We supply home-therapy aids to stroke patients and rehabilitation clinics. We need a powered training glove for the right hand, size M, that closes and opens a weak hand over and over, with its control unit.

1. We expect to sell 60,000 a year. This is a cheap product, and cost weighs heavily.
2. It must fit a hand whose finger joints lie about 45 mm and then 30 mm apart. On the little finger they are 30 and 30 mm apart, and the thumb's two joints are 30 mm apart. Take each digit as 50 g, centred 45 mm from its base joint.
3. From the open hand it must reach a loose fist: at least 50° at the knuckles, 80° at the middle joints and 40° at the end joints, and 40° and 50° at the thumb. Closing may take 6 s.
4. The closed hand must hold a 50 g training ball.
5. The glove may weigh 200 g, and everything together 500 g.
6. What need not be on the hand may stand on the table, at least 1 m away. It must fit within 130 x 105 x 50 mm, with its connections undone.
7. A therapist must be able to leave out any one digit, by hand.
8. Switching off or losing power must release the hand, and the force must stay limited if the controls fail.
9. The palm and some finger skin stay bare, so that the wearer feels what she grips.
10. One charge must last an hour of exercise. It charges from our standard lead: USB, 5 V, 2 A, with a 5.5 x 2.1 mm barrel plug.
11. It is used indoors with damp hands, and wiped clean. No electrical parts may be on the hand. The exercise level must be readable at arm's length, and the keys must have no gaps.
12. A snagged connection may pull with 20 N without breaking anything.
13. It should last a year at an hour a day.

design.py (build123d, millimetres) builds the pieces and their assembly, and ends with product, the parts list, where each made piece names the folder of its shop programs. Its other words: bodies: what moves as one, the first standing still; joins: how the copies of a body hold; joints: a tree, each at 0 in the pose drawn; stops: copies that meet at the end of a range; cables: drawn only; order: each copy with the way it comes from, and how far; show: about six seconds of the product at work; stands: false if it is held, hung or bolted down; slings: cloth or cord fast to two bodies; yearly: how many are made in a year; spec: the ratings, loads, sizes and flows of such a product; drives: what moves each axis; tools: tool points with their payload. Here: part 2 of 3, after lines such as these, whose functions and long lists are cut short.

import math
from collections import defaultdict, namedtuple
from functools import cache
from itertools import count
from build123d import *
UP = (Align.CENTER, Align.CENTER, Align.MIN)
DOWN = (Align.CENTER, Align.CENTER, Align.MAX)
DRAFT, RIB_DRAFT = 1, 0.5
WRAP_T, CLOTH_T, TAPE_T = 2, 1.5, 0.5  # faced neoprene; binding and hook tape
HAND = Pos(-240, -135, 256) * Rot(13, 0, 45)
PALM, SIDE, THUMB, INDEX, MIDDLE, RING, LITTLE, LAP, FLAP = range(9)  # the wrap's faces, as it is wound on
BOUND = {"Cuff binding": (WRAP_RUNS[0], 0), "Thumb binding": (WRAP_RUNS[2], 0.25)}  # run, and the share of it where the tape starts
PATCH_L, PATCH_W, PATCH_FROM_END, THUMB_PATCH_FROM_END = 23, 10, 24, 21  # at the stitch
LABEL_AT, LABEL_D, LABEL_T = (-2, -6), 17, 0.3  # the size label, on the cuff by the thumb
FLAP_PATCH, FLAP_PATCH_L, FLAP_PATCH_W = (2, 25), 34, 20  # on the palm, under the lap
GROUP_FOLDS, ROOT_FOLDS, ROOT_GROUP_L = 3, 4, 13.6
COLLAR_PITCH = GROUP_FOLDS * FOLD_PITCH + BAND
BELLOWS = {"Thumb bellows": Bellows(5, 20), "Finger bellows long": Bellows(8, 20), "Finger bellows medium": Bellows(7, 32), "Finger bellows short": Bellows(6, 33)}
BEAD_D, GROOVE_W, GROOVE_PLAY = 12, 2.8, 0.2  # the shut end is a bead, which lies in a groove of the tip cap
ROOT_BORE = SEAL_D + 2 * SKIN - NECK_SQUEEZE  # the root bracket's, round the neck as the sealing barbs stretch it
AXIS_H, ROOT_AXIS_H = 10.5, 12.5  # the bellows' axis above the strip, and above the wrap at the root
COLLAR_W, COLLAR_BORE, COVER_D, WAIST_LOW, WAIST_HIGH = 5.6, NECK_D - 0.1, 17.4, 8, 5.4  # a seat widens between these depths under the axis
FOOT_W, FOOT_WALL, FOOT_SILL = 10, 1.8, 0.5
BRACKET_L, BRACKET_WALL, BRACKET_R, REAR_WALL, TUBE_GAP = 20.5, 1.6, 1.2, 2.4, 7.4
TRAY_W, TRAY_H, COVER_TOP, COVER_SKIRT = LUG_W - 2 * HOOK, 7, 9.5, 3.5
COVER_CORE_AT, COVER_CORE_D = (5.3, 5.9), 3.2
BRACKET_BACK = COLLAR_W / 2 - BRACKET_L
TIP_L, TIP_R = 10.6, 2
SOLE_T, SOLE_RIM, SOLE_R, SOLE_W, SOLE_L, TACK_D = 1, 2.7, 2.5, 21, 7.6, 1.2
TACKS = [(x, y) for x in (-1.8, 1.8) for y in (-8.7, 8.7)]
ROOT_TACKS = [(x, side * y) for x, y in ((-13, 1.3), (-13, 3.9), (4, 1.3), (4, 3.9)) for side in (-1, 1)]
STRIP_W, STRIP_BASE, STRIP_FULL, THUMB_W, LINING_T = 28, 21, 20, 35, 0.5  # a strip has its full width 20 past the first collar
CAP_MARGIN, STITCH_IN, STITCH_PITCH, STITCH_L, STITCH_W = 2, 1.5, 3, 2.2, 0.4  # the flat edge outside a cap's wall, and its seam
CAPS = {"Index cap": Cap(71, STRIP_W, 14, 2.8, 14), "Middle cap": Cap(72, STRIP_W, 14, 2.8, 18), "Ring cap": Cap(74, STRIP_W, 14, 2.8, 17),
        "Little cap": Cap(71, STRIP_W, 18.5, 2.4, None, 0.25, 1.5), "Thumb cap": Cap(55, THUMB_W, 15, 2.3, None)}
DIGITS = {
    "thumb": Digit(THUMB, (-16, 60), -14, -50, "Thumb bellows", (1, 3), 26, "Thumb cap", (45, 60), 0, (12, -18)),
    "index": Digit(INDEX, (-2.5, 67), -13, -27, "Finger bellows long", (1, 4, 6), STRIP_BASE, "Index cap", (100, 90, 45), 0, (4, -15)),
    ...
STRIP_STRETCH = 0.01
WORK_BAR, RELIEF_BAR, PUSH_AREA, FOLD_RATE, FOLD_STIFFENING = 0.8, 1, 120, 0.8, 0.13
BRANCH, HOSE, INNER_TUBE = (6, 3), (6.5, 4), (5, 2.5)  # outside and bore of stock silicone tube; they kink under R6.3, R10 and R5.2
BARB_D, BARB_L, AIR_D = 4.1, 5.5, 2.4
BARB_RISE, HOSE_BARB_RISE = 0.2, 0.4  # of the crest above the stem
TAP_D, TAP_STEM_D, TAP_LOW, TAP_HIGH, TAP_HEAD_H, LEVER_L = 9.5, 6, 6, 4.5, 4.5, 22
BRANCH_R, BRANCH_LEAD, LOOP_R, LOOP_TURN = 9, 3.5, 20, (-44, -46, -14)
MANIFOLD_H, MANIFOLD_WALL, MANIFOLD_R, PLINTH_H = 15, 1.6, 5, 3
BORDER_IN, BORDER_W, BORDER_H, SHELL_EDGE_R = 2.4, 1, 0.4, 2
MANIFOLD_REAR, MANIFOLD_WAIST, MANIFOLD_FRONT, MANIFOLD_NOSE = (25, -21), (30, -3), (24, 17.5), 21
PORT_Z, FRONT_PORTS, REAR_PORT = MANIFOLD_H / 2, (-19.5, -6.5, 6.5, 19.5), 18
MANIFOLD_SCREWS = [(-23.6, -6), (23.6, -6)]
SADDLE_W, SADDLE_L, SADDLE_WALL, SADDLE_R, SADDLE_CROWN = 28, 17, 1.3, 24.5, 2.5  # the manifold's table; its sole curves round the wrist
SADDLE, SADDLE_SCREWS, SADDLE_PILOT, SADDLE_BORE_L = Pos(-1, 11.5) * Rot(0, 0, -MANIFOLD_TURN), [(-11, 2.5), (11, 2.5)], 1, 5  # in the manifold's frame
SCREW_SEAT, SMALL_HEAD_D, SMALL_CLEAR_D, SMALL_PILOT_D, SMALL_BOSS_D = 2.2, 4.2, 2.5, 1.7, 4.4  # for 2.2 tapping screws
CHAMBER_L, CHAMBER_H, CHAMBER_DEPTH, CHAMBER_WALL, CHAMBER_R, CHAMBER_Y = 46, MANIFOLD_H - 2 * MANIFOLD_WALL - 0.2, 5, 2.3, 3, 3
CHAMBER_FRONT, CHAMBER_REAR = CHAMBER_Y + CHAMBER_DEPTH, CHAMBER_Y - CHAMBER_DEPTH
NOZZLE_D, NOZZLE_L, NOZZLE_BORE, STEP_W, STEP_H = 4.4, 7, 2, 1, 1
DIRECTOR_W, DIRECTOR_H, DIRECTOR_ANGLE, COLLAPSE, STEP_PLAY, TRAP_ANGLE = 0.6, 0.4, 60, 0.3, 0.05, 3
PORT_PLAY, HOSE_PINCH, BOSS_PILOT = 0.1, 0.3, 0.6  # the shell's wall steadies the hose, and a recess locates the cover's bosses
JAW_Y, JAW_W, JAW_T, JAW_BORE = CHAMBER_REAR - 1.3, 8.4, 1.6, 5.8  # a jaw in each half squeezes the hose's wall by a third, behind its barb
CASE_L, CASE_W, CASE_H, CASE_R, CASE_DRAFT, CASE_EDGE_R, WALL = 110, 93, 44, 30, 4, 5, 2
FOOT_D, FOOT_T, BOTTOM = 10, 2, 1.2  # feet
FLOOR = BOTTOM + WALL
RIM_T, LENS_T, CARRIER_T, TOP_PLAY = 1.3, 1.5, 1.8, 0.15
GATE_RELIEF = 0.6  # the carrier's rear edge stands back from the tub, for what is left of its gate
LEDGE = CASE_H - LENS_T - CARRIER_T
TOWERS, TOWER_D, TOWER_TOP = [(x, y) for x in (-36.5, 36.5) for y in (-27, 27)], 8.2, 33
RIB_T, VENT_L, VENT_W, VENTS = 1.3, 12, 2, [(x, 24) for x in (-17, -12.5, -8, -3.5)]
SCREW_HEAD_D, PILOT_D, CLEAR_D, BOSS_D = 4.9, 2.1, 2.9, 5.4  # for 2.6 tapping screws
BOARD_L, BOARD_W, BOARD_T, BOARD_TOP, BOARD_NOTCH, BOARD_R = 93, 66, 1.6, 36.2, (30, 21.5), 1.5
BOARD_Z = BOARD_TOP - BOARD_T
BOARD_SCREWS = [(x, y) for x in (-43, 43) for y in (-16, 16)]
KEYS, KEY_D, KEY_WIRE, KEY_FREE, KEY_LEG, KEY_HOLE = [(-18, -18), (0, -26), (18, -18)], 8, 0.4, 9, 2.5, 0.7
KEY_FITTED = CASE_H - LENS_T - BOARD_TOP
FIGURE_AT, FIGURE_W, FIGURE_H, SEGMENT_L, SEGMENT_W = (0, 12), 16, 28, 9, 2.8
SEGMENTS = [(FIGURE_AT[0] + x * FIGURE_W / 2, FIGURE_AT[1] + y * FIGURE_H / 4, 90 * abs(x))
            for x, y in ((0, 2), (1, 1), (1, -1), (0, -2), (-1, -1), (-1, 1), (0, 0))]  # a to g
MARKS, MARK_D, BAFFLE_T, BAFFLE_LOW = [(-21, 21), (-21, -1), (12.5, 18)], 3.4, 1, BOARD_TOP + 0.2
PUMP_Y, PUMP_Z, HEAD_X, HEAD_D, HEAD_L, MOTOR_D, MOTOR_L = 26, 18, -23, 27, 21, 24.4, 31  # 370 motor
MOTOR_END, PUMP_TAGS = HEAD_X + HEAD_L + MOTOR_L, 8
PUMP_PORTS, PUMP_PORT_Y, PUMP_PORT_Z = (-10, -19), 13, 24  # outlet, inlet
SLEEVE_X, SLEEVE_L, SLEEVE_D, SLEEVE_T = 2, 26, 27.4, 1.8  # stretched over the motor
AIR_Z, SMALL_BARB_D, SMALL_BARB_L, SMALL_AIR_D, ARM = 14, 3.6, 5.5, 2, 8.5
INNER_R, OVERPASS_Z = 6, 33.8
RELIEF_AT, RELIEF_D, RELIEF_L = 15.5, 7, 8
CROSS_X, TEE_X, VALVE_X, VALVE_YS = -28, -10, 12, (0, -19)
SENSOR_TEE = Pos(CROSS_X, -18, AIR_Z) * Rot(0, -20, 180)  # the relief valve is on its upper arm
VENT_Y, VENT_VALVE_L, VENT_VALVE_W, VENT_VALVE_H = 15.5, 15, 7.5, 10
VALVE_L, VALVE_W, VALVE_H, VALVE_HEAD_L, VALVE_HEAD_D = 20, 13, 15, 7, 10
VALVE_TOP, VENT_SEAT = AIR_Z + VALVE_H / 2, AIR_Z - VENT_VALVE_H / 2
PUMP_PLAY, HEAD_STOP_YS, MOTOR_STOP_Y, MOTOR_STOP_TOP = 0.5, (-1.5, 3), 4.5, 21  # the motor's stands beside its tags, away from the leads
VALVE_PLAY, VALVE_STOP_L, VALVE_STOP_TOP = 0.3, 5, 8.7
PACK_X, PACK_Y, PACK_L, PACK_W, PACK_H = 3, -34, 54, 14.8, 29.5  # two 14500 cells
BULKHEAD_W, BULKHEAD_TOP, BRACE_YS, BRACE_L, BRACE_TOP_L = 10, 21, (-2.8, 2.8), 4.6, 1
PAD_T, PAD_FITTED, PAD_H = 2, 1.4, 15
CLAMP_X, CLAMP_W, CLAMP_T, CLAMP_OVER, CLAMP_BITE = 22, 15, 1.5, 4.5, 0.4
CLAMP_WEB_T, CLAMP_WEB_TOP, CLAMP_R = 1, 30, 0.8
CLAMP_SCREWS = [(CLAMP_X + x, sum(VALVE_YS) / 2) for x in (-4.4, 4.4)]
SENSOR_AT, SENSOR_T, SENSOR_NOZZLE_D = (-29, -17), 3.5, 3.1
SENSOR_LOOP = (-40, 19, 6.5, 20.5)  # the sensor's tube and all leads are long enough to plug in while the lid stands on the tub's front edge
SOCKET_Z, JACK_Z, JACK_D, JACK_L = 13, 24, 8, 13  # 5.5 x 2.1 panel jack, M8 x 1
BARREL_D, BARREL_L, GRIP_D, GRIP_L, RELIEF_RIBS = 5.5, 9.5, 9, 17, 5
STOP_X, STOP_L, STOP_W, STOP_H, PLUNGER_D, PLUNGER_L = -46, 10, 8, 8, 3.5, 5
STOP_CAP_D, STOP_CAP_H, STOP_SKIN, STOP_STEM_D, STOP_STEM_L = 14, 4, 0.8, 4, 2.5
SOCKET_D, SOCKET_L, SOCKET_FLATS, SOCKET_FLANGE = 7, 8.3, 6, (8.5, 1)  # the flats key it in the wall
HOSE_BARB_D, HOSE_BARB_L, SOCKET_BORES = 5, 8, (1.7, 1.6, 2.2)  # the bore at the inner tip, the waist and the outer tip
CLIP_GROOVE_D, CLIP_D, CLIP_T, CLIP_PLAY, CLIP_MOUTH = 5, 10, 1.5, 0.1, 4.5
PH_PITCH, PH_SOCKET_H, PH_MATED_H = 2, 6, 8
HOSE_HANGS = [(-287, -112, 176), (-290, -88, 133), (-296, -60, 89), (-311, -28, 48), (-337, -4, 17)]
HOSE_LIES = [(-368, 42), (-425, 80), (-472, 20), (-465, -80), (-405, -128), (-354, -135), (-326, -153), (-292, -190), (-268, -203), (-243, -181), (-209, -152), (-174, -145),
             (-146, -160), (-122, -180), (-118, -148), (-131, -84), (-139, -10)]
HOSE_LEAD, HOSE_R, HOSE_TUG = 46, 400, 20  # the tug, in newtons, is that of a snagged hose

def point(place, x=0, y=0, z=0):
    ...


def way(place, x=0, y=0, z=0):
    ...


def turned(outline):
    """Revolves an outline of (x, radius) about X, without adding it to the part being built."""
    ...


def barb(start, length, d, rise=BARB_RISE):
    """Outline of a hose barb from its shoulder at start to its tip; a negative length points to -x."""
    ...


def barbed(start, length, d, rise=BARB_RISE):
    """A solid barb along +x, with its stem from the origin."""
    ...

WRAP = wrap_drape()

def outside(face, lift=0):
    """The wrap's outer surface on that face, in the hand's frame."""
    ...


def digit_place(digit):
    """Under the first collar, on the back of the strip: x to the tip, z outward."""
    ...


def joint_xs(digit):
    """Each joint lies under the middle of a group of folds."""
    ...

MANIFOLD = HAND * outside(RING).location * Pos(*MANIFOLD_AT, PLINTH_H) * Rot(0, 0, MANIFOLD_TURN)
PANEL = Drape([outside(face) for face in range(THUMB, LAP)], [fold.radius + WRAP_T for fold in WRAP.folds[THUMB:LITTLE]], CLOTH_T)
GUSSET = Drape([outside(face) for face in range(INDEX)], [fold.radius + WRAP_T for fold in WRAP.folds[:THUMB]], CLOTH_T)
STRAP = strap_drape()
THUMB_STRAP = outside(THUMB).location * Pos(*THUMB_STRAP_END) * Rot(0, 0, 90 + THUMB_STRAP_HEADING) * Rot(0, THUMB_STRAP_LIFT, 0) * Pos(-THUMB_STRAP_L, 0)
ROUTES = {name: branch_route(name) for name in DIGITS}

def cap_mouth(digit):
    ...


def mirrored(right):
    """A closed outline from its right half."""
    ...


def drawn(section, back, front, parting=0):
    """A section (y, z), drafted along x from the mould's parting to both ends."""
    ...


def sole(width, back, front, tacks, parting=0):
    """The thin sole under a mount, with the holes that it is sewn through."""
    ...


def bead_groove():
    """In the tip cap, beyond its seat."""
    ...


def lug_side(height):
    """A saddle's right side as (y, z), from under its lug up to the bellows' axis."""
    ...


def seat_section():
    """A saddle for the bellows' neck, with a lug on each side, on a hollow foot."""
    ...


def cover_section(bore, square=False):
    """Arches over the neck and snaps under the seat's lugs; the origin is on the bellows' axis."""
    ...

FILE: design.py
def bracket_window(width, edge, floor):
    """The room between a bracket's saddle and its rear wall: right across as far as the height edge, and between the side walls on to the height floor."""
    front, back = -COLLAR_W / 2, BRACKET_BACK + REAR_WALL
    level = Plane(((front + back) / 2, 0, edge))
    with BuildPart() as window:
        with BuildSketch(level):
            Rectangle(front - back, COVER_D + 2 * BRACKET_WALL)
        extrude(amount=math.copysign(2 * BRACKET_L, edge - floor), taper=-DRAFT)
        with BuildSketch(level):
            Rectangle(front - back, width - 2 * BRACKET_WALL)
        extrude(amount=floor - edge, taper=DRAFT)
        fillet(window.faces().sort_by(Axis.Z)[0 if floor < edge else -1].edges().filter_by(Axis.X), BRACKET_WALL / 2)
    return window.part


def tray_window():
    return bracket_window(TRAY_W, TRAY_H, SOLE_T)


def cover_window():
    return bracket_window(COVER_D, COVER_TOP - COVER_SKIRT, COVER_TOP - BRACKET_WALL)


def make_root_cover():
    """A flat lid on a square arch, which snaps onto the root mount's saddle."""
    parting = -COLLAR_W / 2
    with BuildSketch() as lid:
        Polygon(*mirrored([(COVER_D / 2, TUBE_GAP / 2), (COVER_D / 2, COVER_TOP)]), align=None)
        fillet(lid.vertices().group_by(Axis.Y)[-1], BRACKET_R)
    with BuildPart() as cover:
        add([drawn(cover_section(ROOT_BORE, square=True), parting, COLLAR_W / 2, parting), drawn(lid.sketch, BRACKET_BACK, parting, parting)])
        add(cover_window(), mode=Mode.SUBTRACT)
        with BuildSketch(Plane.YZ.offset(COLLAR_W / 2)):
            with Locations(mirrored([COVER_CORE_AT])):
                Circle(COVER_CORE_D / 2)
        extrude(amount=BRACKET_WALL - COLLAR_W, taper=DRAFT, mode=Mode.SUBTRACT)
    return cover.part


def make_root_mount():
    """A tray that takes the bellows' thrust, with a saddle for its neck; the inlet plug lies open above it."""
    parting = -COLLAR_W / 2
    with BuildSketch() as saddle:
        Polygon(*mirrored([(TRAY_W / 2, 0), *lug_side(ROOT_AXIS_H)]), align=None)
        with Locations((0, ROOT_AXIS_H)):
            Circle(ROOT_BORE / 2, mode=Mode.SUBTRACT)
    with BuildSketch() as tray:
        Rectangle(TRAY_W, ROOT_AXIS_H - TUBE_GAP / 2, align=(Align.CENTER, Align.MIN))
    with BuildPart() as mount:
        add([drawn(saddle.sketch, parting, COLLAR_W / 2, parting), drawn(tray.sketch, BRACKET_BACK, parting, parting),
             sole(TRAY_W, parting, COLLAR_W / 2 + SOLE_RIM, ROOT_TACKS, parting)])
        add(tray_window(), mode=Mode.SUBTRACT)
        with BuildSketch(Plane.YZ.offset(COLLAR_W / 2)):  # coring under the saddle
            with Locations((0, BRACKET_WALL)):
                RectangleRounded(TRAY_W - 2 * FOOT_WALL, TRAY_H - REAR_WALL, BRACKET_R, align=(Align.CENTER, Align.MIN))
        extrude(amount=BRACKET_WALL - COLLAR_W, taper=DRAFT, mode=Mode.SUBTRACT)
        with Locations(ROOT_TACKS):
            Cylinder(TACK_D / 2, 2 * SOLE_T, align=UP, mode=Mode.SUBTRACT)
    return mount.part


def make_tip_cap():
    """The last seat, with a nose; the bellows' bead lies between the two."""
    half, r, back, front = COLLAR_W / 2, COVER_D / 2, COLLAR_W / 2 + GROOVE_W, TIP_L - COLLAR_W / 2
    with BuildSketch() as nose:
        with BuildLine():
            Polyline((-r, AXIS_H), (-r, 0), (r, 0), (r, AXIS_H))
            ThreePointArc((r, AXIS_H), (0, AXIS_H + r), (-r, AXIS_H))
        make_face()
    with BuildPart() as cap:
        add(drawn(nose.sketch, back, front, back))
        fillet(cap.faces().sort_by(Axis.X)[-1].edges().sort_by(Axis.Z)[1:], TIP_R)
        add([drawn(seat_section(), -half, back, back), sole(SOLE_W, -SOLE_L / 2, back + TIP_R, TACKS, back)])
        add(bead_groove(), mode=Mode.SUBTRACT)
    return cap.part


# ================================================================ air line on the glove
def bent_path(corners, radius):
    """Straights joined by arcs of that radius, or the largest that fits."""
    edges, start = [], corners[0]
    for a, b, c in zip(corners, corners[1:], corners[2:]):
        into, out = (b - a).normalized(), (c - b).normalized()
        cut = min(radius * math.tan(math.radians(into.get_angle(out)) / 2), (b - start).length - 0.1, (c - b).length * (0.5 if c != corners[-1] else 0.9))
        edges += [Edge.make_line(start, b - into * cut), Edge.make_tangent_arc(b - into * cut, into, b + out * cut)]
        start = b + out * cut
    return Wire([*edges, Edge.make_line(start, corners[-1])])


def make_tube(path, size):
    """A cut length of stock tube, as it lies."""
    with BuildPart() as tube:
        with BuildSketch(Plane(path @ 0, z_dir=path % 0)):
            Circle(size[0] / 2)
            Circle(size[1] / 2, mode=Mode.SUBTRACT)
        sweep(path=path)
    return tube.part


def make_branch(name):
    return make_tube(bent_path(ROUTES[name][0], LOOP_R if name == "thumb" else BRANCH_R), BRANCH)


def make_inlet_tube(name):
    return make_tube(bent_path(ROUTES[name][2], BRANCH_R), BRANCH)


@cache
def make_tap_body():
    """The hand valve's barrel, along z, with a barb to each side, a vent hole and a lug that stops the lever."""
    barbs = [barbed(TAP_D / 2, BARB_L, BARB_D), Rot(0, 0, 180) * barbed(TAP_D / 2, BARB_L, BARB_D)]
    with BuildPart() as body:
        with Locations((0, 0, -TAP_LOW)):
            Cylinder(TAP_D / 2, TAP_LOW + TAP_HIGH, align=UP)
        add(barbs)
        with BuildSketch(Plane.XY.offset(TAP_HIGH)):
            Circle(TAP_D / 2)
            Circle(TAP_STEM_D / 2 + 0.5, mode=Mode.SUBTRACT)
            Rectangle(TAP_D, TAP_D, align=(Align.MIN, Align.MAX), mode=Mode.INTERSECT)
        extrude(amount=1)
        Cylinder(TAP_STEM_D / 2 + 0.02, 3 * TAP_LOW, mode=Mode.SUBTRACT)
        Cylinder(AIR_D / 2, 3 * TAP_D, rotation=(0, 90, 0), mode=Mode.SUBTRACT)
        Cylinder(AIR_D / 2, TAP_D, rotation=(-90, 0, 0), align=UP, mode=Mode.SUBTRACT)  # the vent, toward +y
    return body.part


@cache
def make_tap_plug():
    """The hand valve's plug and lever, open: the lever lies along the tube."""
    with BuildPart() as plug:
        with Locations((0, 0, TAP_HIGH + 0.05)):
            Cylinder(TAP_D / 2, TAP_HEAD_H, align=UP)
        with BuildSketch(Plane.XY.offset(TAP_HIGH + 1.2)):
            SlotOverall(LEVER_L, 2.6)
        extrude(amount=TAP_HEAD_H - 1.15)
        with BuildSketch(Plane.XY.offset(TAP_HIGH)):  # the lug runs in this half turn
            Circle(TAP_D)
            Circle(TAP_STEM_D / 2 + 0.3, mode=Mode.SUBTRACT)
            Rectangle(3 * TAP_D, TAP_D, align=(Align.CENTER, Align.MAX), mode=Mode.INTERSECT)
        extrude(amount=1.15, mode=Mode.SUBTRACT)
        with Locations((0, 0, -TAP_LOW - 1)):
            Cylinder(TAP_STEM_D / 2, TAP_LOW + TAP_HIGH + 2, align=UP)
            Cylinder(TAP_STEM_D / 2 + 0.6, 0.95, align=UP)
        Cylinder(AIR_D / 2, TAP_D, rotation=(0, 90, 0), mode=Mode.SUBTRACT)
        Cylinder(AIR_D / 2, TAP_D, rotation=(90, 0, 0), align=UP, mode=Mode.SUBTRACT)  # turned shut, this leg joins the bellows to the vent
        with Locations((0, 0, TAP_HIGH + TAP_HEAD_H - 2)):
            Cylinder(TAP_STEM_D / 2, 3, align=UP, mode=Mode.SUBTRACT)
    return plug.part


def manifold_outline(inset=0):
    """Bowed in front, widest at the waist, narrower at the rear."""
    side = [MANIFOLD_FRONT, MANIFOLD_WAIST, MANIFOLD_REAR]
    with BuildSketch() as outline:
        with BuildLine():
            Polyline(*((-x, y) for x, y in side), *side[::-1])
            ThreePointArc(MANIFOLD_FRONT, (0, MANIFOLD_NOSE), (-MANIFOLD_FRONT[0], MANIFOLD_FRONT[1]))
        make_face()
        fillet(outline.vertices(), MANIFOLD_R)
        if inset:
            offset(amount=-inset)
    return outline.sketch


def manifold_half(way_z):
    """The outside and the room of the half that lies that way from the tubes' level."""
    with BuildPart() as outer:
        extrude(manifold_outline(), PORT_Z, taper=DRAFT)
        fillet(outer.faces().sort_by(Axis.Z)[-1].edges(), SHELL_EDGE_R)
    with BuildPart() as room:
        extrude(manifold_outline(MANIFOLD_WALL), PORT_Z - MANIFOLD_WALL, taper=DRAFT)
        fillet(room.faces().sort_by(Axis.Z)[-1].edges(), MANIFOLD_WALL / 2)
    return [Pos(0, 0, PORT_Z) * Rot(0, 90 - 90 * way_z, 0) * half.part for half in (outer, room)]


def manifold_ports():
    """Room for the tubes where they pass the wall."""
    branch, hose = BRANCH[0] / 2 + PORT_PLAY, HOSE[0] / 2 - HOSE_PINCH
    spots = [*((x, MANIFOLD_NOSE - 2, branch) for x in FRONT_PORTS), (-REAR_PORT, MANIFOLD_REAR[1], branch), (REAR_PORT, MANIFOLD_REAR[1], hose)]
    return [Pos(x, y, PORT_Z) * Rot(90, 0, 0) * Solid.make_cylinder(r, 9, Plane.XY.offset(-4.5)) for x, y, r in spots]


def post(at, low, high, d, foot):
    """A drafted round between two heights, d across at its free end; foot is the height where it is rooted."""
    wide = d / 2 + (high - low) * math.tan(math.radians(RIB_DRAFT))
    return Solid.make_cone(*((wide, d / 2) if foot == low else (d / 2, wide)), high - low, Plane((*at, low)))


def saddle_spots():
    return [tuple(point(SADDLE, *at))[:2] for at in SADDLE_SCREWS]


def manifold_screw_holes():
    """From below: wells for the shell's screws, and recesses for the saddle's bosses."""
    wells = [*((at, SCREW_SEAT, SMALL_HEAD_D + 0.4) for at in MANIFOLD_SCREWS), *((at, SADDLE_PILOT, SMALL_BOSS_D + 0.2) for at in saddle_spots())]
    return [hole for at, depth, d in wells for hole in (post(at, 0, depth, d, 0), post(at, depth, depth + MANIFOLD_WALL, SMALL_CLEAR_D, depth))]


def hose_jaw(way_z):
    """The jaw of the half that lies that way from the tubes' level."""
    height = PORT_Z - MANIFOLD_WALL
    with BuildPart() as jaw:
        with BuildSketch(Plane.XY.offset(PORT_Z + way_z * height)):
            with Locations((REAR_PORT, JAW_Y)):
                Rectangle(JAW_W, JAW_T)
            if way_z > 0:  # a web ties the cover's jaw to the screw's boss
                x, y = MANIFOLD_SCREWS[1]
                Polygon((x, y), (x, JAW_Y + JAW_T / 2), (x - SMALL_BOSS_D / 2, JAW_Y + JAW_T / 2), (x - SMALL_BOSS_D / 2, y), align=None)
        extrude(amount=-way_z * height, taper=RIB_DRAFT)
        with Locations((REAR_PORT, JAW_Y, PORT_Z)):
            Cylinder(JAW_BORE / 2, 2 * JAW_T, rotation=(90, 0, 0), mode=Mode.SUBTRACT)
    return jaw.part


def wrist(lift=0):
    """The round that the saddle's sole lies on."""
    return Solid.make_cylinder(SADDLE_R + lift, 4 * SADDLE_L, Plane((0, -2 * SADDLE_L, -SADDLE_CROWN - SADDLE_R), z_dir=(0, 1, 0), x_dir=(0, 0, -1)))


def make_manifold_saddle():
    """Sewn onto the wrap all round its rim."""
    with BuildPart() as coring:
        with BuildSketch():
            RectangleRounded(SADDLE_W - 2 * SADDLE_WALL, SADDLE_L - 2 * SADDLE_WALL, SOLE_R - SADDLE_WALL)
            with Locations([(x + math.copysign(SMALL_BOSS_D / 2, x), y) for x, y in SADDLE_SCREWS]):
                SlotCenterToCenter(SMALL_BOSS_D, SMALL_BOSS_D + 0.2, mode=Mode.SUBTRACT)
        extrude(amount=-SADDLE_R / 3, taper=DRAFT)
    with BuildPart() as plate:
        with BuildSketch():
            RectangleRounded(SADDLE_W + 2 * SOLE_RIM, SADDLE_L + 2 * SOLE_RIM, SOLE_R + SOLE_RIM)
        extrude(amount=-SADDLE_R / 2)
        add(wrist(SOLE_T), mode=Mode.INTERSECT)
    with BuildPart() as saddle:
        with BuildSketch(Plane.XY.offset(-SADDLE_R / 2)):
            RectangleRounded(SADDLE_W, SADDLE_L, SOLE_R)
        extrude(amount=SADDLE_R / 2, taper=DRAFT)
        add(coring.part, mode=Mode.SUBTRACT)
        add([plate.part, *(post(at, 0, SADDLE_PILOT, SMALL_BOSS_D, 0) for at in SADDLE_SCREWS)])
        add([wrist(), *(post(at, SADDLE_PILOT - SADDLE_BORE_L, SADDLE_PILOT, SMALL_PILOT_D - 0.1, SADDLE_PILOT) for at in SADDLE_SCREWS)], mode=Mode.SUBTRACT)
    return saddle.part


def make_manifold_base():
    outer, room = manifold_half(-1)
    shelf = SCREW_SEAT + MANIFOLD_WALL
    with BuildPart() as base:
        add(outer)
        add(room, mode=Mode.SUBTRACT)
        add([post(at, MANIFOLD_WALL, shelf + BOSS_PILOT, BOSS_D + 1.6, MANIFOLD_WALL) for at in MANIFOLD_SCREWS])
        add([hose_jaw(-1), *(post(at, MANIFOLD_WALL, MANIFOLD_WALL + SADDLE_PILOT, BOSS_D + 1.6, MANIFOLD_WALL) for at in saddle_spots())])
        add([post(at, shelf, shelf + BOSS_PILOT, SMALL_BOSS_D + 0.25, shelf + BOSS_PILOT) for at in MANIFOLD_SCREWS], mode=Mode.SUBTRACT)
        add(manifold_screw_holes(), mode=Mode.SUBTRACT)
        with BuildSketch(Plane.XY.offset(MANIFOLD_WALL)):  # ribs that locate the distributor
            with Locations([(0, y) for y in (CHAMBER_REAR - 0.7, CHAMBER_FRONT + 0.7)]):
                Rectangle(CHAMBER_L - 14, 1)
        extrude(amount=2)
        add(manifold_ports(), mode=Mode.SUBTRACT)
    return base.part


def make_manifold_cover():
    outer, room = manifold_half(1)
    ceiling = MANIFOLD_H - MANIFOLD_WALL
    border = Pos(0, 0, MANIFOLD_H) * (manifold_outline(BORDER_IN) - manifold_outline(BORDER_IN + BORDER_W))
    with BuildPart() as cover:
        add(outer)
        add(room, mode=Mode.SUBTRACT)
        extrude(border, BORDER_H, dir=(0, 0, 1))
        add([hose_jaw(1), *(post(at, SCREW_SEAT + MANIFOLD_WALL, ceiling, SMALL_BOSS_D, ceiling) for at in MANIFOLD_SCREWS)])
        add([post(at, SCREW_SEAT + MANIFOLD_WALL, ceiling - 0.2, SMALL_PILOT_D, SCREW_SEAT + MANIFOLD_WALL) for at in MANIFOLD_SCREWS], mode=Mode.SUBTRACT)
        add(manifold_ports(), mode=Mode.SUBTRACT)
    return cover.part


def chamber_band(*insets):
    """The distributor's outline at the first inset, less that at the second."""
    with BuildSketch() as band:
        for inset, mode in zip(insets, (Mode.ADD, Mode.SUBTRACT)):
            RectangleRounded(CHAMBER_L - 2 * inset, CHAMBER_H - 2 * inset, CHAMBER_R - inset, mode=mode)
    return band.sketch


def chamber_half(ports, tongue):
    """Half of the distributor: its rim on z = 0, nozzles up.."""
    with BuildPart() as half:
        extrude(chamber_band(0), CHAMBER_DEPTH, taper=RIB_DRAFT)
        extrude(chamber_band(CHAMBER_WALL), CHAMBER_DEPTH - CHAMBER_WALL, taper=RIB_DRAFT, mode=Mode.SUBTRACT)
        if tongue:
            middle = (STEP_W + STEP_PLAY + CHAMBER_WALL) / 2
            extrude(chamber_band(STEP_W + STEP_PLAY, CHAMBER_WALL), -STEP_H, taper=TRAP_ANGLE)
            extrude(Pos(0, 0, -STEP_H) * chamber_band(middle - DIRECTOR_W / 2, middle + DIRECTOR_W / 2), -DIRECTOR_H, taper=DIRECTOR_ANGLE / 2)
        else:
            extrude(chamber_band(STEP_W), STEP_H + DIRECTOR_H - COLLAPSE, mode=Mode.SUBTRACT)
        for x, d, rise in ports:
            add(Pos(x, 0, CHAMBER_DEPTH) * Rot(0, -90, 0) * barbed(0, NOZZLE_L, d, rise))
            add(nozzle_bore(x), mode=Mode.SUBTRACT)
    return half.part


def nozzle_bore(x):
    return post((x, 0), CHAMBER_DEPTH - CHAMBER_WALL, CHAMBER_DEPTH + NOZZLE_L, NOZZLE_BORE, CHAMBER_DEPTH - CHAMBER_WALL)


def make_distributor_front():
    return chamber_half([(x, NOZZLE_D, BARB_RISE) for x in FRONT_PORTS], tongue=True)


def make_distributor_rear():
    return chamber_half([(-REAR_PORT, NOZZLE_D, BARB_RISE), (REAR_PORT, HOSE_BARB_D, HOSE_BARB_RISE)], tongue=False)


# ================================================================ pump unit
def case_outline(z, inset=0):
    """The tub's outline at that height."""
    inset += (CASE_H - z) * math.tan(math.radians(CASE_DRAFT))
    with BuildSketch(Plane.XY.offset(z)) as outline:
        RectangleRounded(CASE_L - 2 * inset, CASE_W - 2 * inset, CASE_R - inset)
    return outline.sketch


def case_body(inset):
    with BuildPart() as body:
        loft([case_outline(BOTTOM + inset, inset), case_outline(CASE_H, inset)])
        fillet(body.faces().sort_by(Axis.Z)[0].edges(), CASE_EDGE_R - inset)
    return body.part


def side_place(side, z):
    """On the outside of the left (-1) or right (1) wall: x points out of it."""
    return Rot(0, 0, 90 - 90 * side) * Pos(CASE_L / 2 - (CASE_H - z) * math.tan(math.radians(CASE_DRAFT)), 0, z) * Rot(0, CASE_DRAFT, 0)


AIR_PORT, POWER_PORT, STOP_PORT = side_place(-1, SOCKET_Z), side_place(1, JACK_Z), side_place(-1, BOARD_Z - STOP_H / 2)


def wall_hole(place, d, flats=None, reach=WALL):
    """A level hole through the wall, with room for a socket that stands square to the wall."""
    level = place * Pos(-WALL / 2, 0) * Rot(0, -CASE_DRAFT, 0) * Rot(90, 0, 0)
    hole = turned([(-WALL, 0), (-WALL, d / 2 + 0.15), (WALL, d / 2 + 0.2), (reach + 0.1, d / 2 + 0.2), (reach + 0.1, 0)])
    return level * (hole & Solid.make_box(2 * reach + WALL, flats + 0.2, 2 * d, Plane((-reach - 1, -flats / 2 - 0.1, -d))) if flats else hole)


def rib(x, y, length, top, rotation=0):
    """A rib that stands on the tub's floor."""
    with BuildPart() as blade:
        with BuildSketch(Plane.XY.offset(FLOOR)):
            with Locations((x, y)):
                Rectangle(length, RIB_T, rotation=rotation)
        extrude(amount=top - FLOOR, taper=RIB_DRAFT)
    return blade.part


def bulkhead(side):
    """The stop at the pack's left (-1) or right (1) end, with its gussets behind it."""
    face = PACK_L / 2 + (PAD_FITTED if side > 0 else 0)
    back = face + RIB_T
    with BuildPart() as stop:
        add([rib(face + RIB_T / 2, 0, BULKHEAD_W, BULKHEAD_TOP, 90), *(rib(back + BRACE_L / 2, y, BRACE_L + RIB_T, BULKHEAD_TOP) for y in BRACE_YS)])
        with BuildSketch(Plane.XZ):
            Polygon((face, FLOOR), (back + BRACE_L, FLOOR), (back + BRACE_TOP_L, BULKHEAD_TOP), (face, BULKHEAD_TOP), align=None)
        extrude(amount=BULKHEAD_W, both=True, mode=Mode.INTERSECT)
    return Pos(PACK_X, PACK_Y) * Rot(0, 0, 90 - 90 * side) * stop.part


def pump_stop(face, y, top):
    """A rib from that face at an end of the pump to the tower behind it; y counts from the pump's axis."""
    tower = math.copysign(TOWERS[-1][0], face)
    return rib((face + tower) / 2, PUMP_Y + y, abs(tower - face), top)

def tub_inside():
    """What stands on the floor: screw towers, cradles for pump and pack, seats for the valves, and their end stops."""
    pack_z = FLOOR + PACK_W / 2
    valve_ends = [VALVE_X - VALVE_PLAY - VALVE_STOP_L / 2, VALVE_X + VALVE_L + VALVE_PLAY + VALVE_STOP_L / 2]
    with BuildPart() as inside:
        add([rib(x, PUMP_Y, 20, PUMP_Z - 6, 90) for x in (SLEEVE_X + 4, SLEEVE_X + SLEEVE_L - 4)])
        add(Pos(0, PUMP_Y, PUMP_Z) * turned([(0, 0), (0, SLEEVE_D / 2), (SLEEVE_L + 5, SLEEVE_D / 2), (SLEEVE_L + 5, 0)]), mode=Mode.SUBTRACT)
        add([rib(x, PACK_Y + 1, 11, pack_z - 3, 90) for x in (PACK_X - 18, PACK_X + 18)])
        add(Pos(PACK_X, PACK_Y, pack_z) * Rot(0, 90, 0) * Solid.make_cylinder(PACK_W / 2, PACK_L, Plane.XY.offset(-PACK_L / 2)), mode=Mode.SUBTRACT)
        add([bulkhead(side) for side in (-1, 1)])
        for y in VALVE_YS:
            add([rib(x, y, VALVE_W - 3, AIR_Z - VALVE_H / 2, 90) for x in (VALVE_X + 3, VALVE_X + VALVE_L - 3)])
            add([rib(x, y, VALVE_STOP_L, VALVE_STOP_TOP) for x in valve_ends])
            add([rib(CLAMP_X, y + math.copysign(VALVE_W / 2 + RIB_T / 2 + 0.1, y + 1), 10, AIR_Z - 5)] if y == 0 else [])
        add([rib(CROSS_X + x, VENT_Y + VENT_VALVE_L / 2, VENT_VALVE_L, VENT_SEAT, 90) for x in (-1.6, 2.6)])
        add([pump_stop(MOTOR_END + PUMP_PLAY, MOTOR_STOP_Y, MOTOR_STOP_TOP), *(pump_stop(HEAD_X - PUMP_PLAY, y, VENT_SEAT) for y in HEAD_STOP_YS)])
        add([post(at, FLOOR, TOWER_TOP, TOWER_D, FLOOR) for at in TOWERS])
        add([post(at, FLOOR, VALVE_TOP, BOSS_D, FLOOR) for at in CLAMP_SCREWS])
        add([post(at, VALVE_TOP - 8, VALVE_TOP, PILOT_D - 0.1, VALVE_TOP) for at in CLAMP_SCREWS], mode=Mode.SUBTRACT)
    return inside.solids()


def tub_rim():
    """The rebate that takes carrier and lens."""
    with BuildPart() as rebate:
        loft([case_outline(LEDGE, RIM_T), case_outline(CASE_H, RIM_T)])
    return rebate.part


def tub_underside():
    """What the cavity forms in the bottom: recesses for the feet, screw wells, coring, vents."""
    with BuildPart() as holes:
        add([post(at, BOTTOM, FOOT_T, FOOT_D + 0.4, BOTTOM) for at in TOWERS])
        add([post(at, BOTTOM, TOWER_TOP - WALL, SCREW_HEAD_D + 0.4, BOTTOM) for at in TOWERS])
        add([post(at, TOWER_TOP - WALL, TOWER_TOP, CLEAR_D, TOWER_TOP - WALL) for at in TOWERS])
        add([post(at, BOTTOM, VALVE_TOP - 8 - WALL, CLEAR_D, BOTTOM) for at in CLAMP_SCREWS])
        with BuildSketch(Plane.XY.offset(BOTTOM)):
            with Locations(VENTS):
                SlotOverall(VENT_L, VENT_W, rotation=90)
        extrude(amount=WALL, taper=DRAFT)
    return holes.solids()


def make_tub():
    with BuildPart() as tub:
        add(case_body(0))
        add([case_body(WALL), tub_rim()], mode=Mode.SUBTRACT)
        add(tub_inside())
        add([*tub_underside(), wall_hole(AIR_PORT, SOCKET_D, SOCKET_FLATS), wall_hole(POWER_PORT, JACK_D), wall_hole(STOP_PORT, STOP_STEM_D + 1)], mode=Mode.SUBTRACT)
    return tub.part


def top_outline():
    return Pos(0, 0, -LEDGE) * case_outline(LEDGE, RIM_T + TOP_PLAY)


def windows(grow=0):
    """Light wells for the digit's seven bars."""
    with BuildSketch() as wells:
        for x, y, turn in SEGMENTS:
            with Locations((x, y)):
                SlotOverall(SEGMENT_L + 2 * grow, SEGMENT_W + 2 * grow, rotation=turn)
    return wells.sketch


def light_wells():
    with BuildPart() as wells:
        extrude(Plane.XY.offset(LEDGE + CARRIER_T) * windows(), BAFFLE_LOW - LEDGE - CARRIER_T, taper=RIB_DRAFT)
        add([post(at, BAFFLE_LOW, LEDGE + CARRIER_T, MARK_D, LEDGE + CARRIER_T) for at in MARKS])
    return wells.solids()


def carrier_pilots():
    return [post(at, low, LEDGE + 0.5, d - 0.1, low) for spots, low, d in ((TOWERS, TOWER_TOP, PILOT_D), (BOARD_SCREWS, BOARD_TOP, SMALL_PILOT_D)) for at in spots]


def make_carrier():
    """Lies on the tub's ledge under the lens, and holds the board.."""
    top, rear = LEDGE + CARRIER_T, top_outline().bounding_box().max.Y
    with BuildPart() as carrier:
        extrude(Pos(0, 0, LEDGE) * top_outline(), CARRIER_T)
        extrude(Plane.XY.offset(LEDGE) * windows(BAFFLE_T), BAFFLE_LOW - LEDGE, taper=RIB_DRAFT)
        add([post(at, BAFFLE_LOW, LEDGE, MARK_D + 2 * BAFFLE_T, LEDGE) for at in MARKS])
        add([post(at, TOWER_TOP, LEDGE, BOSS_D, LEDGE) for at in TOWERS] + [post(at, BOARD_TOP, LEDGE, BOSS_D, LEDGE) for at in BOARD_SCREWS])
        add([*carrier_pilots(), *light_wells()], mode=Mode.SUBTRACT)
        add([post(at, LEDGE, top, KEY_D + 1, top) for at in KEYS], mode=Mode.SUBTRACT)
        split(bisect_by=Plane.XZ.offset(GATE_RELIEF - rear))
    return carrier.part


def make_lens():
    with BuildPart() as lens:
        extrude(top_outline(), LENS_T)
    return lens.part


@cache
def board_outline():
    with BuildSketch() as outline:
        Rectangle(BOARD_L, 2 * BOARD_NOTCH[1])
        Rectangle(2 * BOARD_NOTCH[0], BOARD_W)
        fillet(outline.vertices(), BOARD_R)
    return outline.sketch


def make_board():
    with BuildPart() as board:
        extrude(board_outline(), BOARD_T)
        with Locations(BOARD_SCREWS):
            Hole(SMALL_CLEAR_D / 2)
        with Locations(KEYS):
            Hole(KEY_HOLE / 2)
    return board.part


def clamp_profile(lift):
    """Across the unit (y, z): all that lies under the clamp, or under its back at one wall's lift."""
    pack_z, lean = FLOOR + PACK_H - PACK_W / 2, math.radians(3)
    pack_r, sleeve_r = PACK_W / 2 + lift, SLEEVE_D / 2 - CLAMP_BITE + lift
    shoulder = (PACK_Y + pack_r * math.cos(lean), pack_z + pack_r * math.sin(lean))
    with BuildSketch() as profile:
        with Locations((PACK_Y, pack_z)):
            Circle(pack_r)
        with Locations((PUMP_Y, PUMP_Z)):
            Circle(sleeve_r)
        level = VALVE_TOP + lift
        Polygon((PACK_Y, 0), (PUMP_Y, 0), (PUMP_Y, level), (shoulder[0] + (shoulder[1] - level) * math.tan(lean), level), shoulder, (PACK_Y, pack_z), align=None)
        fillet([corner for corner in profile.vertices() if math.isclose(corner.Y, level) and PACK_Y < corner.X < PUMP_Y], CLAMP_R + CLAMP_T - lift)
    return profile.sketch


def make_clamp():
    """Holds pack, valves and the pump's sleeve down.."""
    low, high = PACK_Y - CLAMP_OVER, PUMP_Y + CLAMP_OVER
    with BuildPart() as clamp:
        with BuildSketch(Plane.XY.offset(VALVE_TOP)):
            with Locations((CLAMP_X, (low + high) / 2)):
                Rectangle(CLAMP_W, high - low)
        extrude(amount=BOARD_Z - VALVE_TOP, taper=DRAFT)
        extrude(Plane.YZ * clamp_profile(CLAMP_T), CASE_L, both=True, mode=Mode.INTERSECT)
        with BuildSketch(Plane.XY.offset(VALVE_TOP)):  # the web that stiffens both arms
            with Locations((CLAMP_X, (PACK_Y + PUMP_Y) / 2)):
                Rectangle(CLAMP_WEB_T + 0.2, PUMP_Y - PACK_Y)
        extrude(amount=CLAMP_WEB_TOP - VALVE_TOP, taper=RIB_DRAFT)
        extrude(Plane.YZ * clamp_profile(0), CASE_L, both=True, mode=Mode.SUBTRACT)
        add([post(at, VALVE_TOP, VALVE_TOP + CLAMP_T, CLEAR_D, VALVE_TOP + CLAMP_T) for at in CLAMP_SCREWS], mode=Mode.SUBTRACT)
    return clamp.part


def make_pump_sleeve():
    with BuildPart() as sleeve:
        Cylinder(SLEEVE_D / 2, SLEEVE_L, align=UP)
        Hole(SLEEVE_D / 2 - SLEEVE_T)
    return sleeve.part


def socket_bore():
    """The air way as (x, radius): the inner tip, the waist where two cores meet, and the outer tip."""
    return [(x, d / 2) for x, d in zip((-SOCKET_L - SMALL_BARB_L, -SOCKET_L + WALL, SOCKET_FLANGE[1] + HOSE_BARB_L), SOCKET_BORES)]


def make_air_socket():
    """In the wall, x outward: a barb for the hose before its flange, a groove for the clip behind the wall, and a barb for the tube inside."""
    r, (flange_d, flange_t), groove = SOCKET_D / 2, SOCKET_FLANGE, -WALL - CLIP_T - CLIP_PLAY
    body = [(-SOCKET_L, CLIP_GROOVE_D / 2), (groove - CLIP_T, r), (groove, r), (groove, CLIP_GROOVE_D / 2), (-WALL, CLIP_GROOVE_D / 2), (-WALL, r), (0, r)]
    outer = [(0, flange_d / 2), (flange_t, flange_d / 2), *barb(flange_t, HOSE_BARB_L, HOSE_BARB_D, HOSE_BARB_RISE)]
    with BuildPart() as socket:
        add(turned([*barb(-SOCKET_L, -SMALL_BARB_L, SMALL_BARB_D)[::-1], *body, *outer, *socket_bore()[::-1]]))
        with Locations([(0, side * (SOCKET_FLATS + SOCKET_D) / 2) for side in (-1, 1)]):
            Box(SOCKET_L, SOCKET_D, SOCKET_D, align=(Align.MAX, Align.CENTER, Align.CENTER), mode=Mode.SUBTRACT)
    return socket.part


def make_socket_clip():
    """Snaps into the air socket's groove behind the wall."""
    lip = math.sqrt(CLIP_GROOVE_D ** 2 - CLIP_MOUTH ** 2) / 2 + 0.6
    with BuildPart() as clip:
        with BuildSketch():
            Circle(CLIP_D / 2)
            Circle(CLIP_GROOVE_D / 2, mode=Mode.SUBTRACT)
            Polygon(*((x, y) for y, x in mirrored([(CLIP_MOUTH / 2 + 1.5, CLIP_D / 2), (CLIP_MOUTH / 2, lip), (CLIP_MOUTH / 2, 0)])), align=None, mode=Mode.SUBTRACT)
        extrude(amount=CLIP_T)
    return clip.part


def make_stop_cap():
    """A rubber dome on the wall, x outward; its stem reaches through the wall to the stop switch."""
    r, stem, ceiling = STOP_CAP_D / 2, STOP_STEM_D / 2, STOP_CAP_H - STOP_SKIN
    inner = [(-STOP_STEM_L, 0), (-STOP_STEM_L, stem), (ceiling, stem), (ceiling, r - 3.3), (0, r - 2.8)]
    with BuildPart() as cap:
        add(turned([*inner, (0, r), (STOP_SKIN, r), (STOP_SKIN, r - 2), (STOP_CAP_H, r - 2.6), (STOP_CAP_H, 0)]))
    return cap.part


# ---------------------------------------------------------------- bought parts
def make_touch_spring():
    with BuildPart() as spring:
        Cylinder(KEY_D / 2, KEY_FITTED, align=UP)
        Hole(KEY_D / 2 - KEY_WIRE)
        Box((KEY_D - KEY_WIRE) / 2, KEY_WIRE * 0.9, KEY_WIRE, align=(Align.MIN, Align.CENTER, Align.MIN))
        with Locations((0, 0, KEY_WIRE)):
            Cylinder(KEY_WIRE / 2, KEY_LEG + KEY_WIRE, align=DOWN)
    return spring.part


def tapping_screw(d, length, head_d, head_h):
    with BuildPart() as screw:
        Cylinder(head_d / 2, head_h, align=UP)
        fillet(screw.faces().sort_by(Axis.Z)[-1].edges(), 0.4 * head_h)
        Cylinder(d / 2, length - 0.8 * d, align=DOWN)
        with Locations((0, 0, -length)):
            Cone(0.25, d / 2, 0.8 * d, align=UP)
        with BuildSketch(Plane.XY.offset(head_h)):
            Rectangle(0.55 * head_d, 0.6)
            Rectangle(0.6, 0.55 * head_d)
        extrude(amount=-0.5 * head_h, mode=Mode.SUBTRACT)
    return screw.part


@cache
def make_case_screw():
    return tapping_screw(2.6, 8, SCREW_HEAD_D, 2.16)


@cache
def make_board_screw():
    return tapping_screw(2.2, 6, SMALL_HEAD_D, 1.83)


@cache
def make_manifold_screw():
    return tapping_screw(2.2, 8, SMALL_HEAD_D, 1.83)


@cache
def make_foot():
    with BuildPart() as foot:
        Cone(FOOT_D / 2 - 0.8, FOOT_D / 2, FOOT_T, align=DOWN)
    return foot.part


def port(place, d=SMALL_BARB_D, inward=3):
    """A barb that stands on that place along its x, and the bore through it."""
    bore = min(SMALL_AIR_D, d - 1.6) / 2
    return place * Pos(-inward, 0) * barbed(inward, SMALL_BARB_L, d), place * turned([(-inward, 0), (-inward, bore), (SMALL_BARB_L, bore), (SMALL_BARB_L, 0)])


def fit_ports(ports):
    add([stub for stub, _ in ports])
    add([bore for _, bore in ports], mode=Mode.SUBTRACT)


def make_pump():
    """370 motor with a three-cup diaphragm head; x along the shaft, from the head's face."""
    end = HEAD_L + MOTOR_L
    with BuildPart() as pump:
        add(turned([(0, 0), (0, HEAD_D / 2 - 1), (1, HEAD_D / 2), (HEAD_L, HEAD_D / 2), (HEAD_L, MOTOR_D / 2), (end, MOTOR_D / 2), (end, 3.2), (end + 1.5, 3.2), (end + 1.5, 0)]))
        with Locations([(end + 1, 0, z) for z in (-PUMP_TAGS, PUMP_TAGS)]):
            Box(2, 2, 0.5)
        fit_ports([port(Pos(x - HEAD_X, PUMP_PORT_Y - PUMP_Y, PUMP_PORT_Z - PUMP_Z) * Rot(0, 0, -90)) for x in PUMP_PORTS])
    return pump.part


@cache
def make_solenoid_valve():
    """Three-way valve: the common port points up, the glove's to -x, and the vent opens at the coil's back."""
    with BuildPart() as valve:
        Box(VALVE_L, VALVE_W, VALVE_H, align=(Align.MIN, Align.CENTER, Align.CENTER))
        add(turned([(-VALVE_HEAD_L, 0), (-VALVE_HEAD_L, VALVE_HEAD_D / 2), (0, VALVE_HEAD_D / 2), (0, 0)]))
        fit_ports([port(Pos(-VALVE_HEAD_L, 0) * Rot(0, 0, 180), inward=2), port(Pos(-VALVE_HEAD_L / 2, 0, VALVE_HEAD_D / 2) * Rot(0, -90, 0), inward=4)])
        with Locations((-VALVE_HEAD_L / 2, 0)):
            Box(4, 4, 4, mode=Mode.SUBTRACT)
        add(turned([(VALVE_L - 3, 0), (VALVE_L - 3, 1), (VALVE_L, 1), (VALVE_L, 0)]), mode=Mode.SUBTRACT)
    return valve.part


def make_vent_valve():
    """Opens to the room unless its coil is on; the port points to -x."""
    with BuildPart() as valve:
        Box(VENT_VALVE_L, VENT_VALVE_W, VENT_VALVE_H, align=(Align.MIN, Align.CENTER, Align.CENTER))
        fit_ports([port(Rot(0, 0, 180))])
        add(turned([(VENT_VALVE_L - 3, 0), (VENT_VALVE_L - 3, 0.8), (VENT_VALVE_L, 0.8), (VENT_VALVE_L, 0)]), mode=Mode.SUBTRACT)
    return valve.part


def fitting(turns):
    with BuildPart() as joiner:
        Cylinder(ARM - SMALL_BARB_L, 5)
        fit_ports([port(Rot(0, 0, turn) * Pos(ARM - SMALL_BARB_L, 0)) for turn in turns])
    return joiner.part


def make_cross():
    return fitting((0, 90, 180, 270))


def make_tee():
    return fitting((0, 180, 270))


def make_relief_valve():
    with BuildPart() as valve:
        add(turned([(-RELIEF_L, 0), (-RELIEF_L, RELIEF_D / 2), (0, RELIEF_D / 2), (0, 0)]))
        fit_ports([port(Location())])
    return valve.part


def make_pressure_sensor():
    """Hangs under the board, nozzle down."""
    with BuildPart() as sensor:
        Box(7, 7, SENSOR_T, align=DOWN)
        fit_ports([port(Pos(0, 0, -SENSOR_T) * Rot(0, 90, 0), SENSOR_NOZZLE_D, inward=1)])
    return sensor.part


def make_stop_switch():
    """Latching push switch, hanging under the board with its plunger to -x."""
    with BuildPart() as switch:
        Box(STOP_L, STOP_W, STOP_H, align=(Align.MIN, Align.CENTER, Align.MAX))
        with Locations((0, 0, -STOP_H / 2)):
            Cylinder(PLUNGER_D / 2, 2 * PLUNGER_L, rotation=(0, 90, 0))
    return switch.part


def make_pack():
    with BuildPart() as pack:
        with BuildSketch(Plane.YZ):
            SlotOverall(PACK_H, PACK_W, rotation=90)
        extrude(amount=PACK_L / 2, both=True)
    return pack.part


def make_pack_pad():
    """Stuck on the pack's end, and drawn before the bulkhead squeezes it."""
    with BuildPart() as pad:
        Box(PAD_T, BULKHEAD_W, PAD_H, align=(Align.MIN, Align.CENTER, Align.MAX))
    return pad.part


def make_jack():
    with BuildPart() as jack:
        Cylinder(5, 2, align=UP)
        Cylinder(JACK_D / 2, 8, align=DOWN)
        Cylinder(3.25, JACK_L, align=DOWN)
        with Locations((0, 0, 2)):
            Cylinder(BARREL_D / 2 + 0.05, BARREL_L + 0.2, align=DOWN, mode=Mode.SUBTRACT)
    return jack.part


def make_jack_nut():
    with BuildPart() as nut:
        with BuildSketch():
            RegularPolygon(6.5, 6, major_radius=False, rotation=30)
            Circle(JACK_D / 2, mode=Mode.SUBTRACT)
        extrude(amount=4)
    return nut.part


def make_power_plug():
    """5.5 x 2.1 barrel plug with a ribbed strain relief, x from the jack's face."""
    ribs = [(GRIP_L + 2 * k + x, 3.4 - 0.15 * k - deep) for k in range(RELIEF_RIBS) for x, deep in ((0, 0.8), (0.9, 0.8), (0.9, 0), (2, 0))]
    with BuildPart() as plug:
        add(turned([(-BARREL_L, 0), (-BARREL_L, BARREL_D / 2), (0, BARREL_D / 2), (0, GRIP_D / 2), (GRIP_L - 5, GRIP_D / 2), (GRIP_L, GRIP_D / 2 - 1), *ribs, (ribs[-1][0], 0)]))
    return plug.part


def make_usb_plug():
    """USB-A plug, shell 12 x 4.5."""
    with BuildPart() as plug:
        Box(20, 15, 7, align=(Align.MIN, Align.CENTER, Align.MIN))
        fillet(plug.edges().filter_by(Axis.X), 2)
        with Locations((26, 0, 3.5)):
            Box(12, 12, 4.5)
    return plug.part


@cache
def make_ph_socket(poles):
    """JST PH header, hanging under the board."""
    with BuildPart() as socket:
        Box(4.5, PH_PITCH * poles + 1.9, PH_SOCKET_H, align=DOWN)
        with Locations((0, 0, -1.5)):
            Box(3.4, PH_PITCH * poles + 0.8, PH_SOCKET_H, align=DOWN, mode=Mode.SUBTRACT)
            with Locations((2, 0)):
                Box(1, 1.2, PH_SOCKET_H, align=DOWN, mode=Mode.SUBTRACT)
    return socket.part


@cache
def make_ph_plug(poles):
    """JST PH housing with its key."""
    with BuildPart() as plug:
        with Locations((0, 0, -1.5)):
            Box(3.44, PH_PITCH * poles + 0.84, PH_MATED_H - 1.5, align=DOWN)
            with Locations((1.9, 0)):
                Box(0.6, 1, PH_MATED_H - 1.5, align=DOWN)
    return plug.part


def make_hose():
    flange = AIR_PORT * Pos(SOCKET_FLANGE[1], 0)
    corners = [*(point(MANIFOLD, REAR_PORT, y, PORT_Z) for y in (MANIFOLD_REAR[1], -HOSE_LEAD)), *map(Vector, HOSE_HANGS),
               *(Vector(x, y, HOSE[0] / 2) for x, y in HOSE_LIES), point(flange, HOSE_LEAD), point(flange, HOSE_BARB_L)]
    ends = [Edge.make_line(point(MANIFOLD, REAR_PORT, CHAMBER_REAR, PORT_Z), corners[0]), Edge.make_line(corners[-1], flange.position)]
    return make_tube(Wire([ends[0], *bent_path(corners, HOSE_R).order_edges(), ends[1]]), HOSE)


def inner_routes():
    """The corners of each tube in the pump unit."""
    hub, head, up = ARM - SMALL_BARB_L, VALVE_X - VALVE_HEAD_L, (VALVE_X - VALVE_HEAD_L / 2, AIR_Z + VALVE_HEAD_D / 2)
    loop_x, loop_y, low, high = SENSOR_LOOP
    routes = {
        "Socket tube": [point(AIR_PORT, -SOCKET_L), point(AIR_PORT, -SOCKET_L - SMALL_BARB_L - 0.4), (CROSS_X - hub, 0, AIR_Z)],
        "Cross tube": [(CROSS_X + hub, 0, AIR_Z), (TEE_X - hub, 0, AIR_Z)],
        "Link tube": [(CROSS_X, -hub, AIR_Z), point(SENSOR_TEE, 0, -hub)],
        "Vent tube": [(CROSS_X, hub, AIR_Z), (CROSS_X, VENT_Y, AIR_Z)],
        "Relief tube": [point(SENSOR_TEE, -hub), point(SENSOR_TEE, -RELIEF_AT)],
        "Sensor tube": [point(SENSOR_TEE, hub), point(SENSOR_TEE, ARM + INNER_R), (loop_x, loop_y, low), (loop_x, loop_y, high), (SENSOR_AT[0] - 2 * INNER_R - 0.5, SENSOR_AT[1], high),
                        (*SENSOR_AT, high), (*SENSOR_AT, BOARD_Z - SENSOR_T)],
        "Fill tube": [(TEE_X + hub, 0, AIR_Z), (head, 0, AIR_Z)],
        "Suction tube": [(TEE_X, -hub, AIR_Z), (TEE_X, VALVE_YS[1], AIR_Z), (head, VALVE_YS[1], AIR_Z)],
    }
    for name, y, x, turn_y in zip(("Outlet tube", "Intake tube"), VALVE_YS, PUMP_PORTS, (-5, -9)):
        routes[name] = [(up[0], y, up[1]), (up[0], y, OVERPASS_Z), (x, turn_y, PUMP_PORT_Z), (x, PUMP_PORT_Y, PUMP_PORT_Z)]
    return {name: [Vector(p) for p in corners] for name, corners in routes.items()}


def make_inner_tube(name):
    return make_tube(bent_path(inner_routes()[name], INNER_R), INNER_TUBE)


# ================================================================ where each copy lies, what holds it, and when it goes in
PLACES, BODIES, JOINS, JOINTS, SLINGS, DRIVES = defaultdict(list), defaultdict(list, hand=[]), [], [], [], []


def put(piece, place=Location(), body="hand"):
    PLACES[piece].append(place)
    BODIES[body].append(f"{piece}-{len(PLACES[piece])}")
    return BODIES[body][-1]


def join(how, first, *others):
    JOINS.extend([first, other, how] for other in others)


def xyz(vector):
    return [round(v, 4) for v in vector]


def step(copies, side, travel):
    return {"put": copies if isinstance(copies, list) else [copies], "from": xyz(side), "travel": travel}


def hook_end(strap, patch, stitch, out):
    """A hook patch under a strap's free end, and the box stitch that holds it."""
    join("sew", strap, patch, stitch)
    return [{"put": [strap]}, step(patch, -out, 6), step(stitch, out, 6)]


def lay_wrap():
    """The wrap with all that is sewn to it."""
    place, back = HAND * WRAP.base, way(HAND, y=1)
    wrap, panel = put("Wrap", place), put("Back panel", HAND * PANEL.base)
    bindings, gusset = [put(name, place) for name in BOUND], put("Thumb gusset", HAND * GUSSET.base)
    flap, cuff = HAND * outside(PALM, TAPE_T).location * Pos(*FLAP_PATCH) * Rot(0, 0, 90), HAND * outside(THUMB, TAPE_T).location * Pos(*LABEL_AT)
    patch, strap, thumb_strap = put("Wrap hook patch", flap), put("Palm strap", HAND * STRAP.base), put("Thumb strap", HAND * THUMB_STRAP)
    label = put("Size label", cuff)
    join("sew", wrap, panel, gusset, patch, thumb_strap, *bindings)
    join("sew", panel, strap)
    join("sew", bindings[0], label)
    seams = [put("Panel stitch", HAND * PANEL.base), put("Gusset stitch", HAND * GUSSET.base)]
    for pair in zip((panel, gusset), seams):
        join("sew", *pair)
    thumb_end = PLACES["Thumb strap"][0] * Pos(THUMB_PATCH_FROM_END, 0)
    palm_hooks = hook_end(strap, put("Palm hook patch", HAND * STRAP.base), put("Palm box stitch", HAND * STRAP.base), way(HAND * STRAP.base, z=1))
    thumb_hooks = hook_end(thumb_strap, put("Hook patch", thumb_end), put("Box stitch", thumb_end * Pos(0, 0, CLOTH_T)), way(thumb_end, z=1))
    return [{"put": [wrap]}, *(step(b, way(HAND, z=-1), 100) for b in bindings), step(label, way(cuff, z=1), 5), step(patch, way(flap, z=1), 3),
            step(panel, back, 40), step(gusset, way(HAND, x=1), 30), {"put": seams, "in_place": "threaded"},
            {"group": "palm strap", "steps": palm_hooks}, step("@palm strap", way(HAND, z=1), 100),
            {"group": "thumb strap", "steps": thumb_hooks}, step("@thumb strap", way(thumb_end, z=1), 10)]


def links_of(name):
    return [f"{name} {link}" for link in (("base", "end") if name == "thumb" else ("base", "middle", "end"))]


def back_of(name, ply):
    """What a digit's strip or lining is called."""
    return f"Thumb back {ply}" if name == "thumb" else f"Finger back {ply} {name}"


def torque(digit, bar, lean):
    """N m that a bellows has left in a fist, with all its push taken by the strip. lean: of the joint's axis to its own."""
    lever, folds = AXIS_H + (CLOTH_T + LINING_T) / 2, ROOT_FOLDS + GROUP_FOLDS * (BELLOWS[digit.bellows].collars - 1)
    push = PUSH_AREA * bar / 10
    for _ in range(10):  # the push stretches the strip, which opens the folds further
        stroke = lever * math.radians(sum(digit.ranges)) / folds + push * STRIP_STRETCH * COLLAR_PITCH / GROUP_FOLDS
        push = PUSH_AREA * bar / 10 - FOLD_RATE * stroke - FOLD_STIFFENING * stroke ** 3
    return math.floor(push * lever * math.cos(math.radians(lean))) / 1000


def link_at(name, collar):
    """The body that carries a digit's collar."""
    return ["hand", *links_of(name)][sum(collar >= joint for joint in DIGITS[name].joints)]


def lay_cap(name, backing, tack):
    """A digit's cap with its seam, which catches the end of the last tack's thread. Returns the steps that sew it on."""
    digit, links = DIGITS[name], links_of(name)
    place, plies = digit_place(digit), CLOTH_T + LINING_T
    joint, seam = place * Pos(joint_xs(digit)[-1], 0, -(plies + CLOTH_T) / 2), CAPS[digit.cap].width / 2 - STITCH_IN
    tip = "Thumb" if name == "thumb" else "Finger"
    cap, tip_row = put(digit.cap, place * Pos(cap_mouth(digit), 0, -plies) * Rot(180, 0, 0), links[-2]), put(f"{tip} tip stitch", joint, links[-1])
    rows = [put("Thumb side stitch" if name == "thumb" else "Side stitch", joint * Pos(0, side * seam), links[-2]) for side in (-1, 1)]
    join("sew", cap, backing, tip_row, *rows)
    join("sew", tip_row, backing, tack)
    SLINGS.append([cap, *links[-2:]])
    return [step(cap, way(place, z=-1), 20), {"put": rows, "in_place": "threaded"}, {"put": [tip_row], "in_place": "threaded"}]
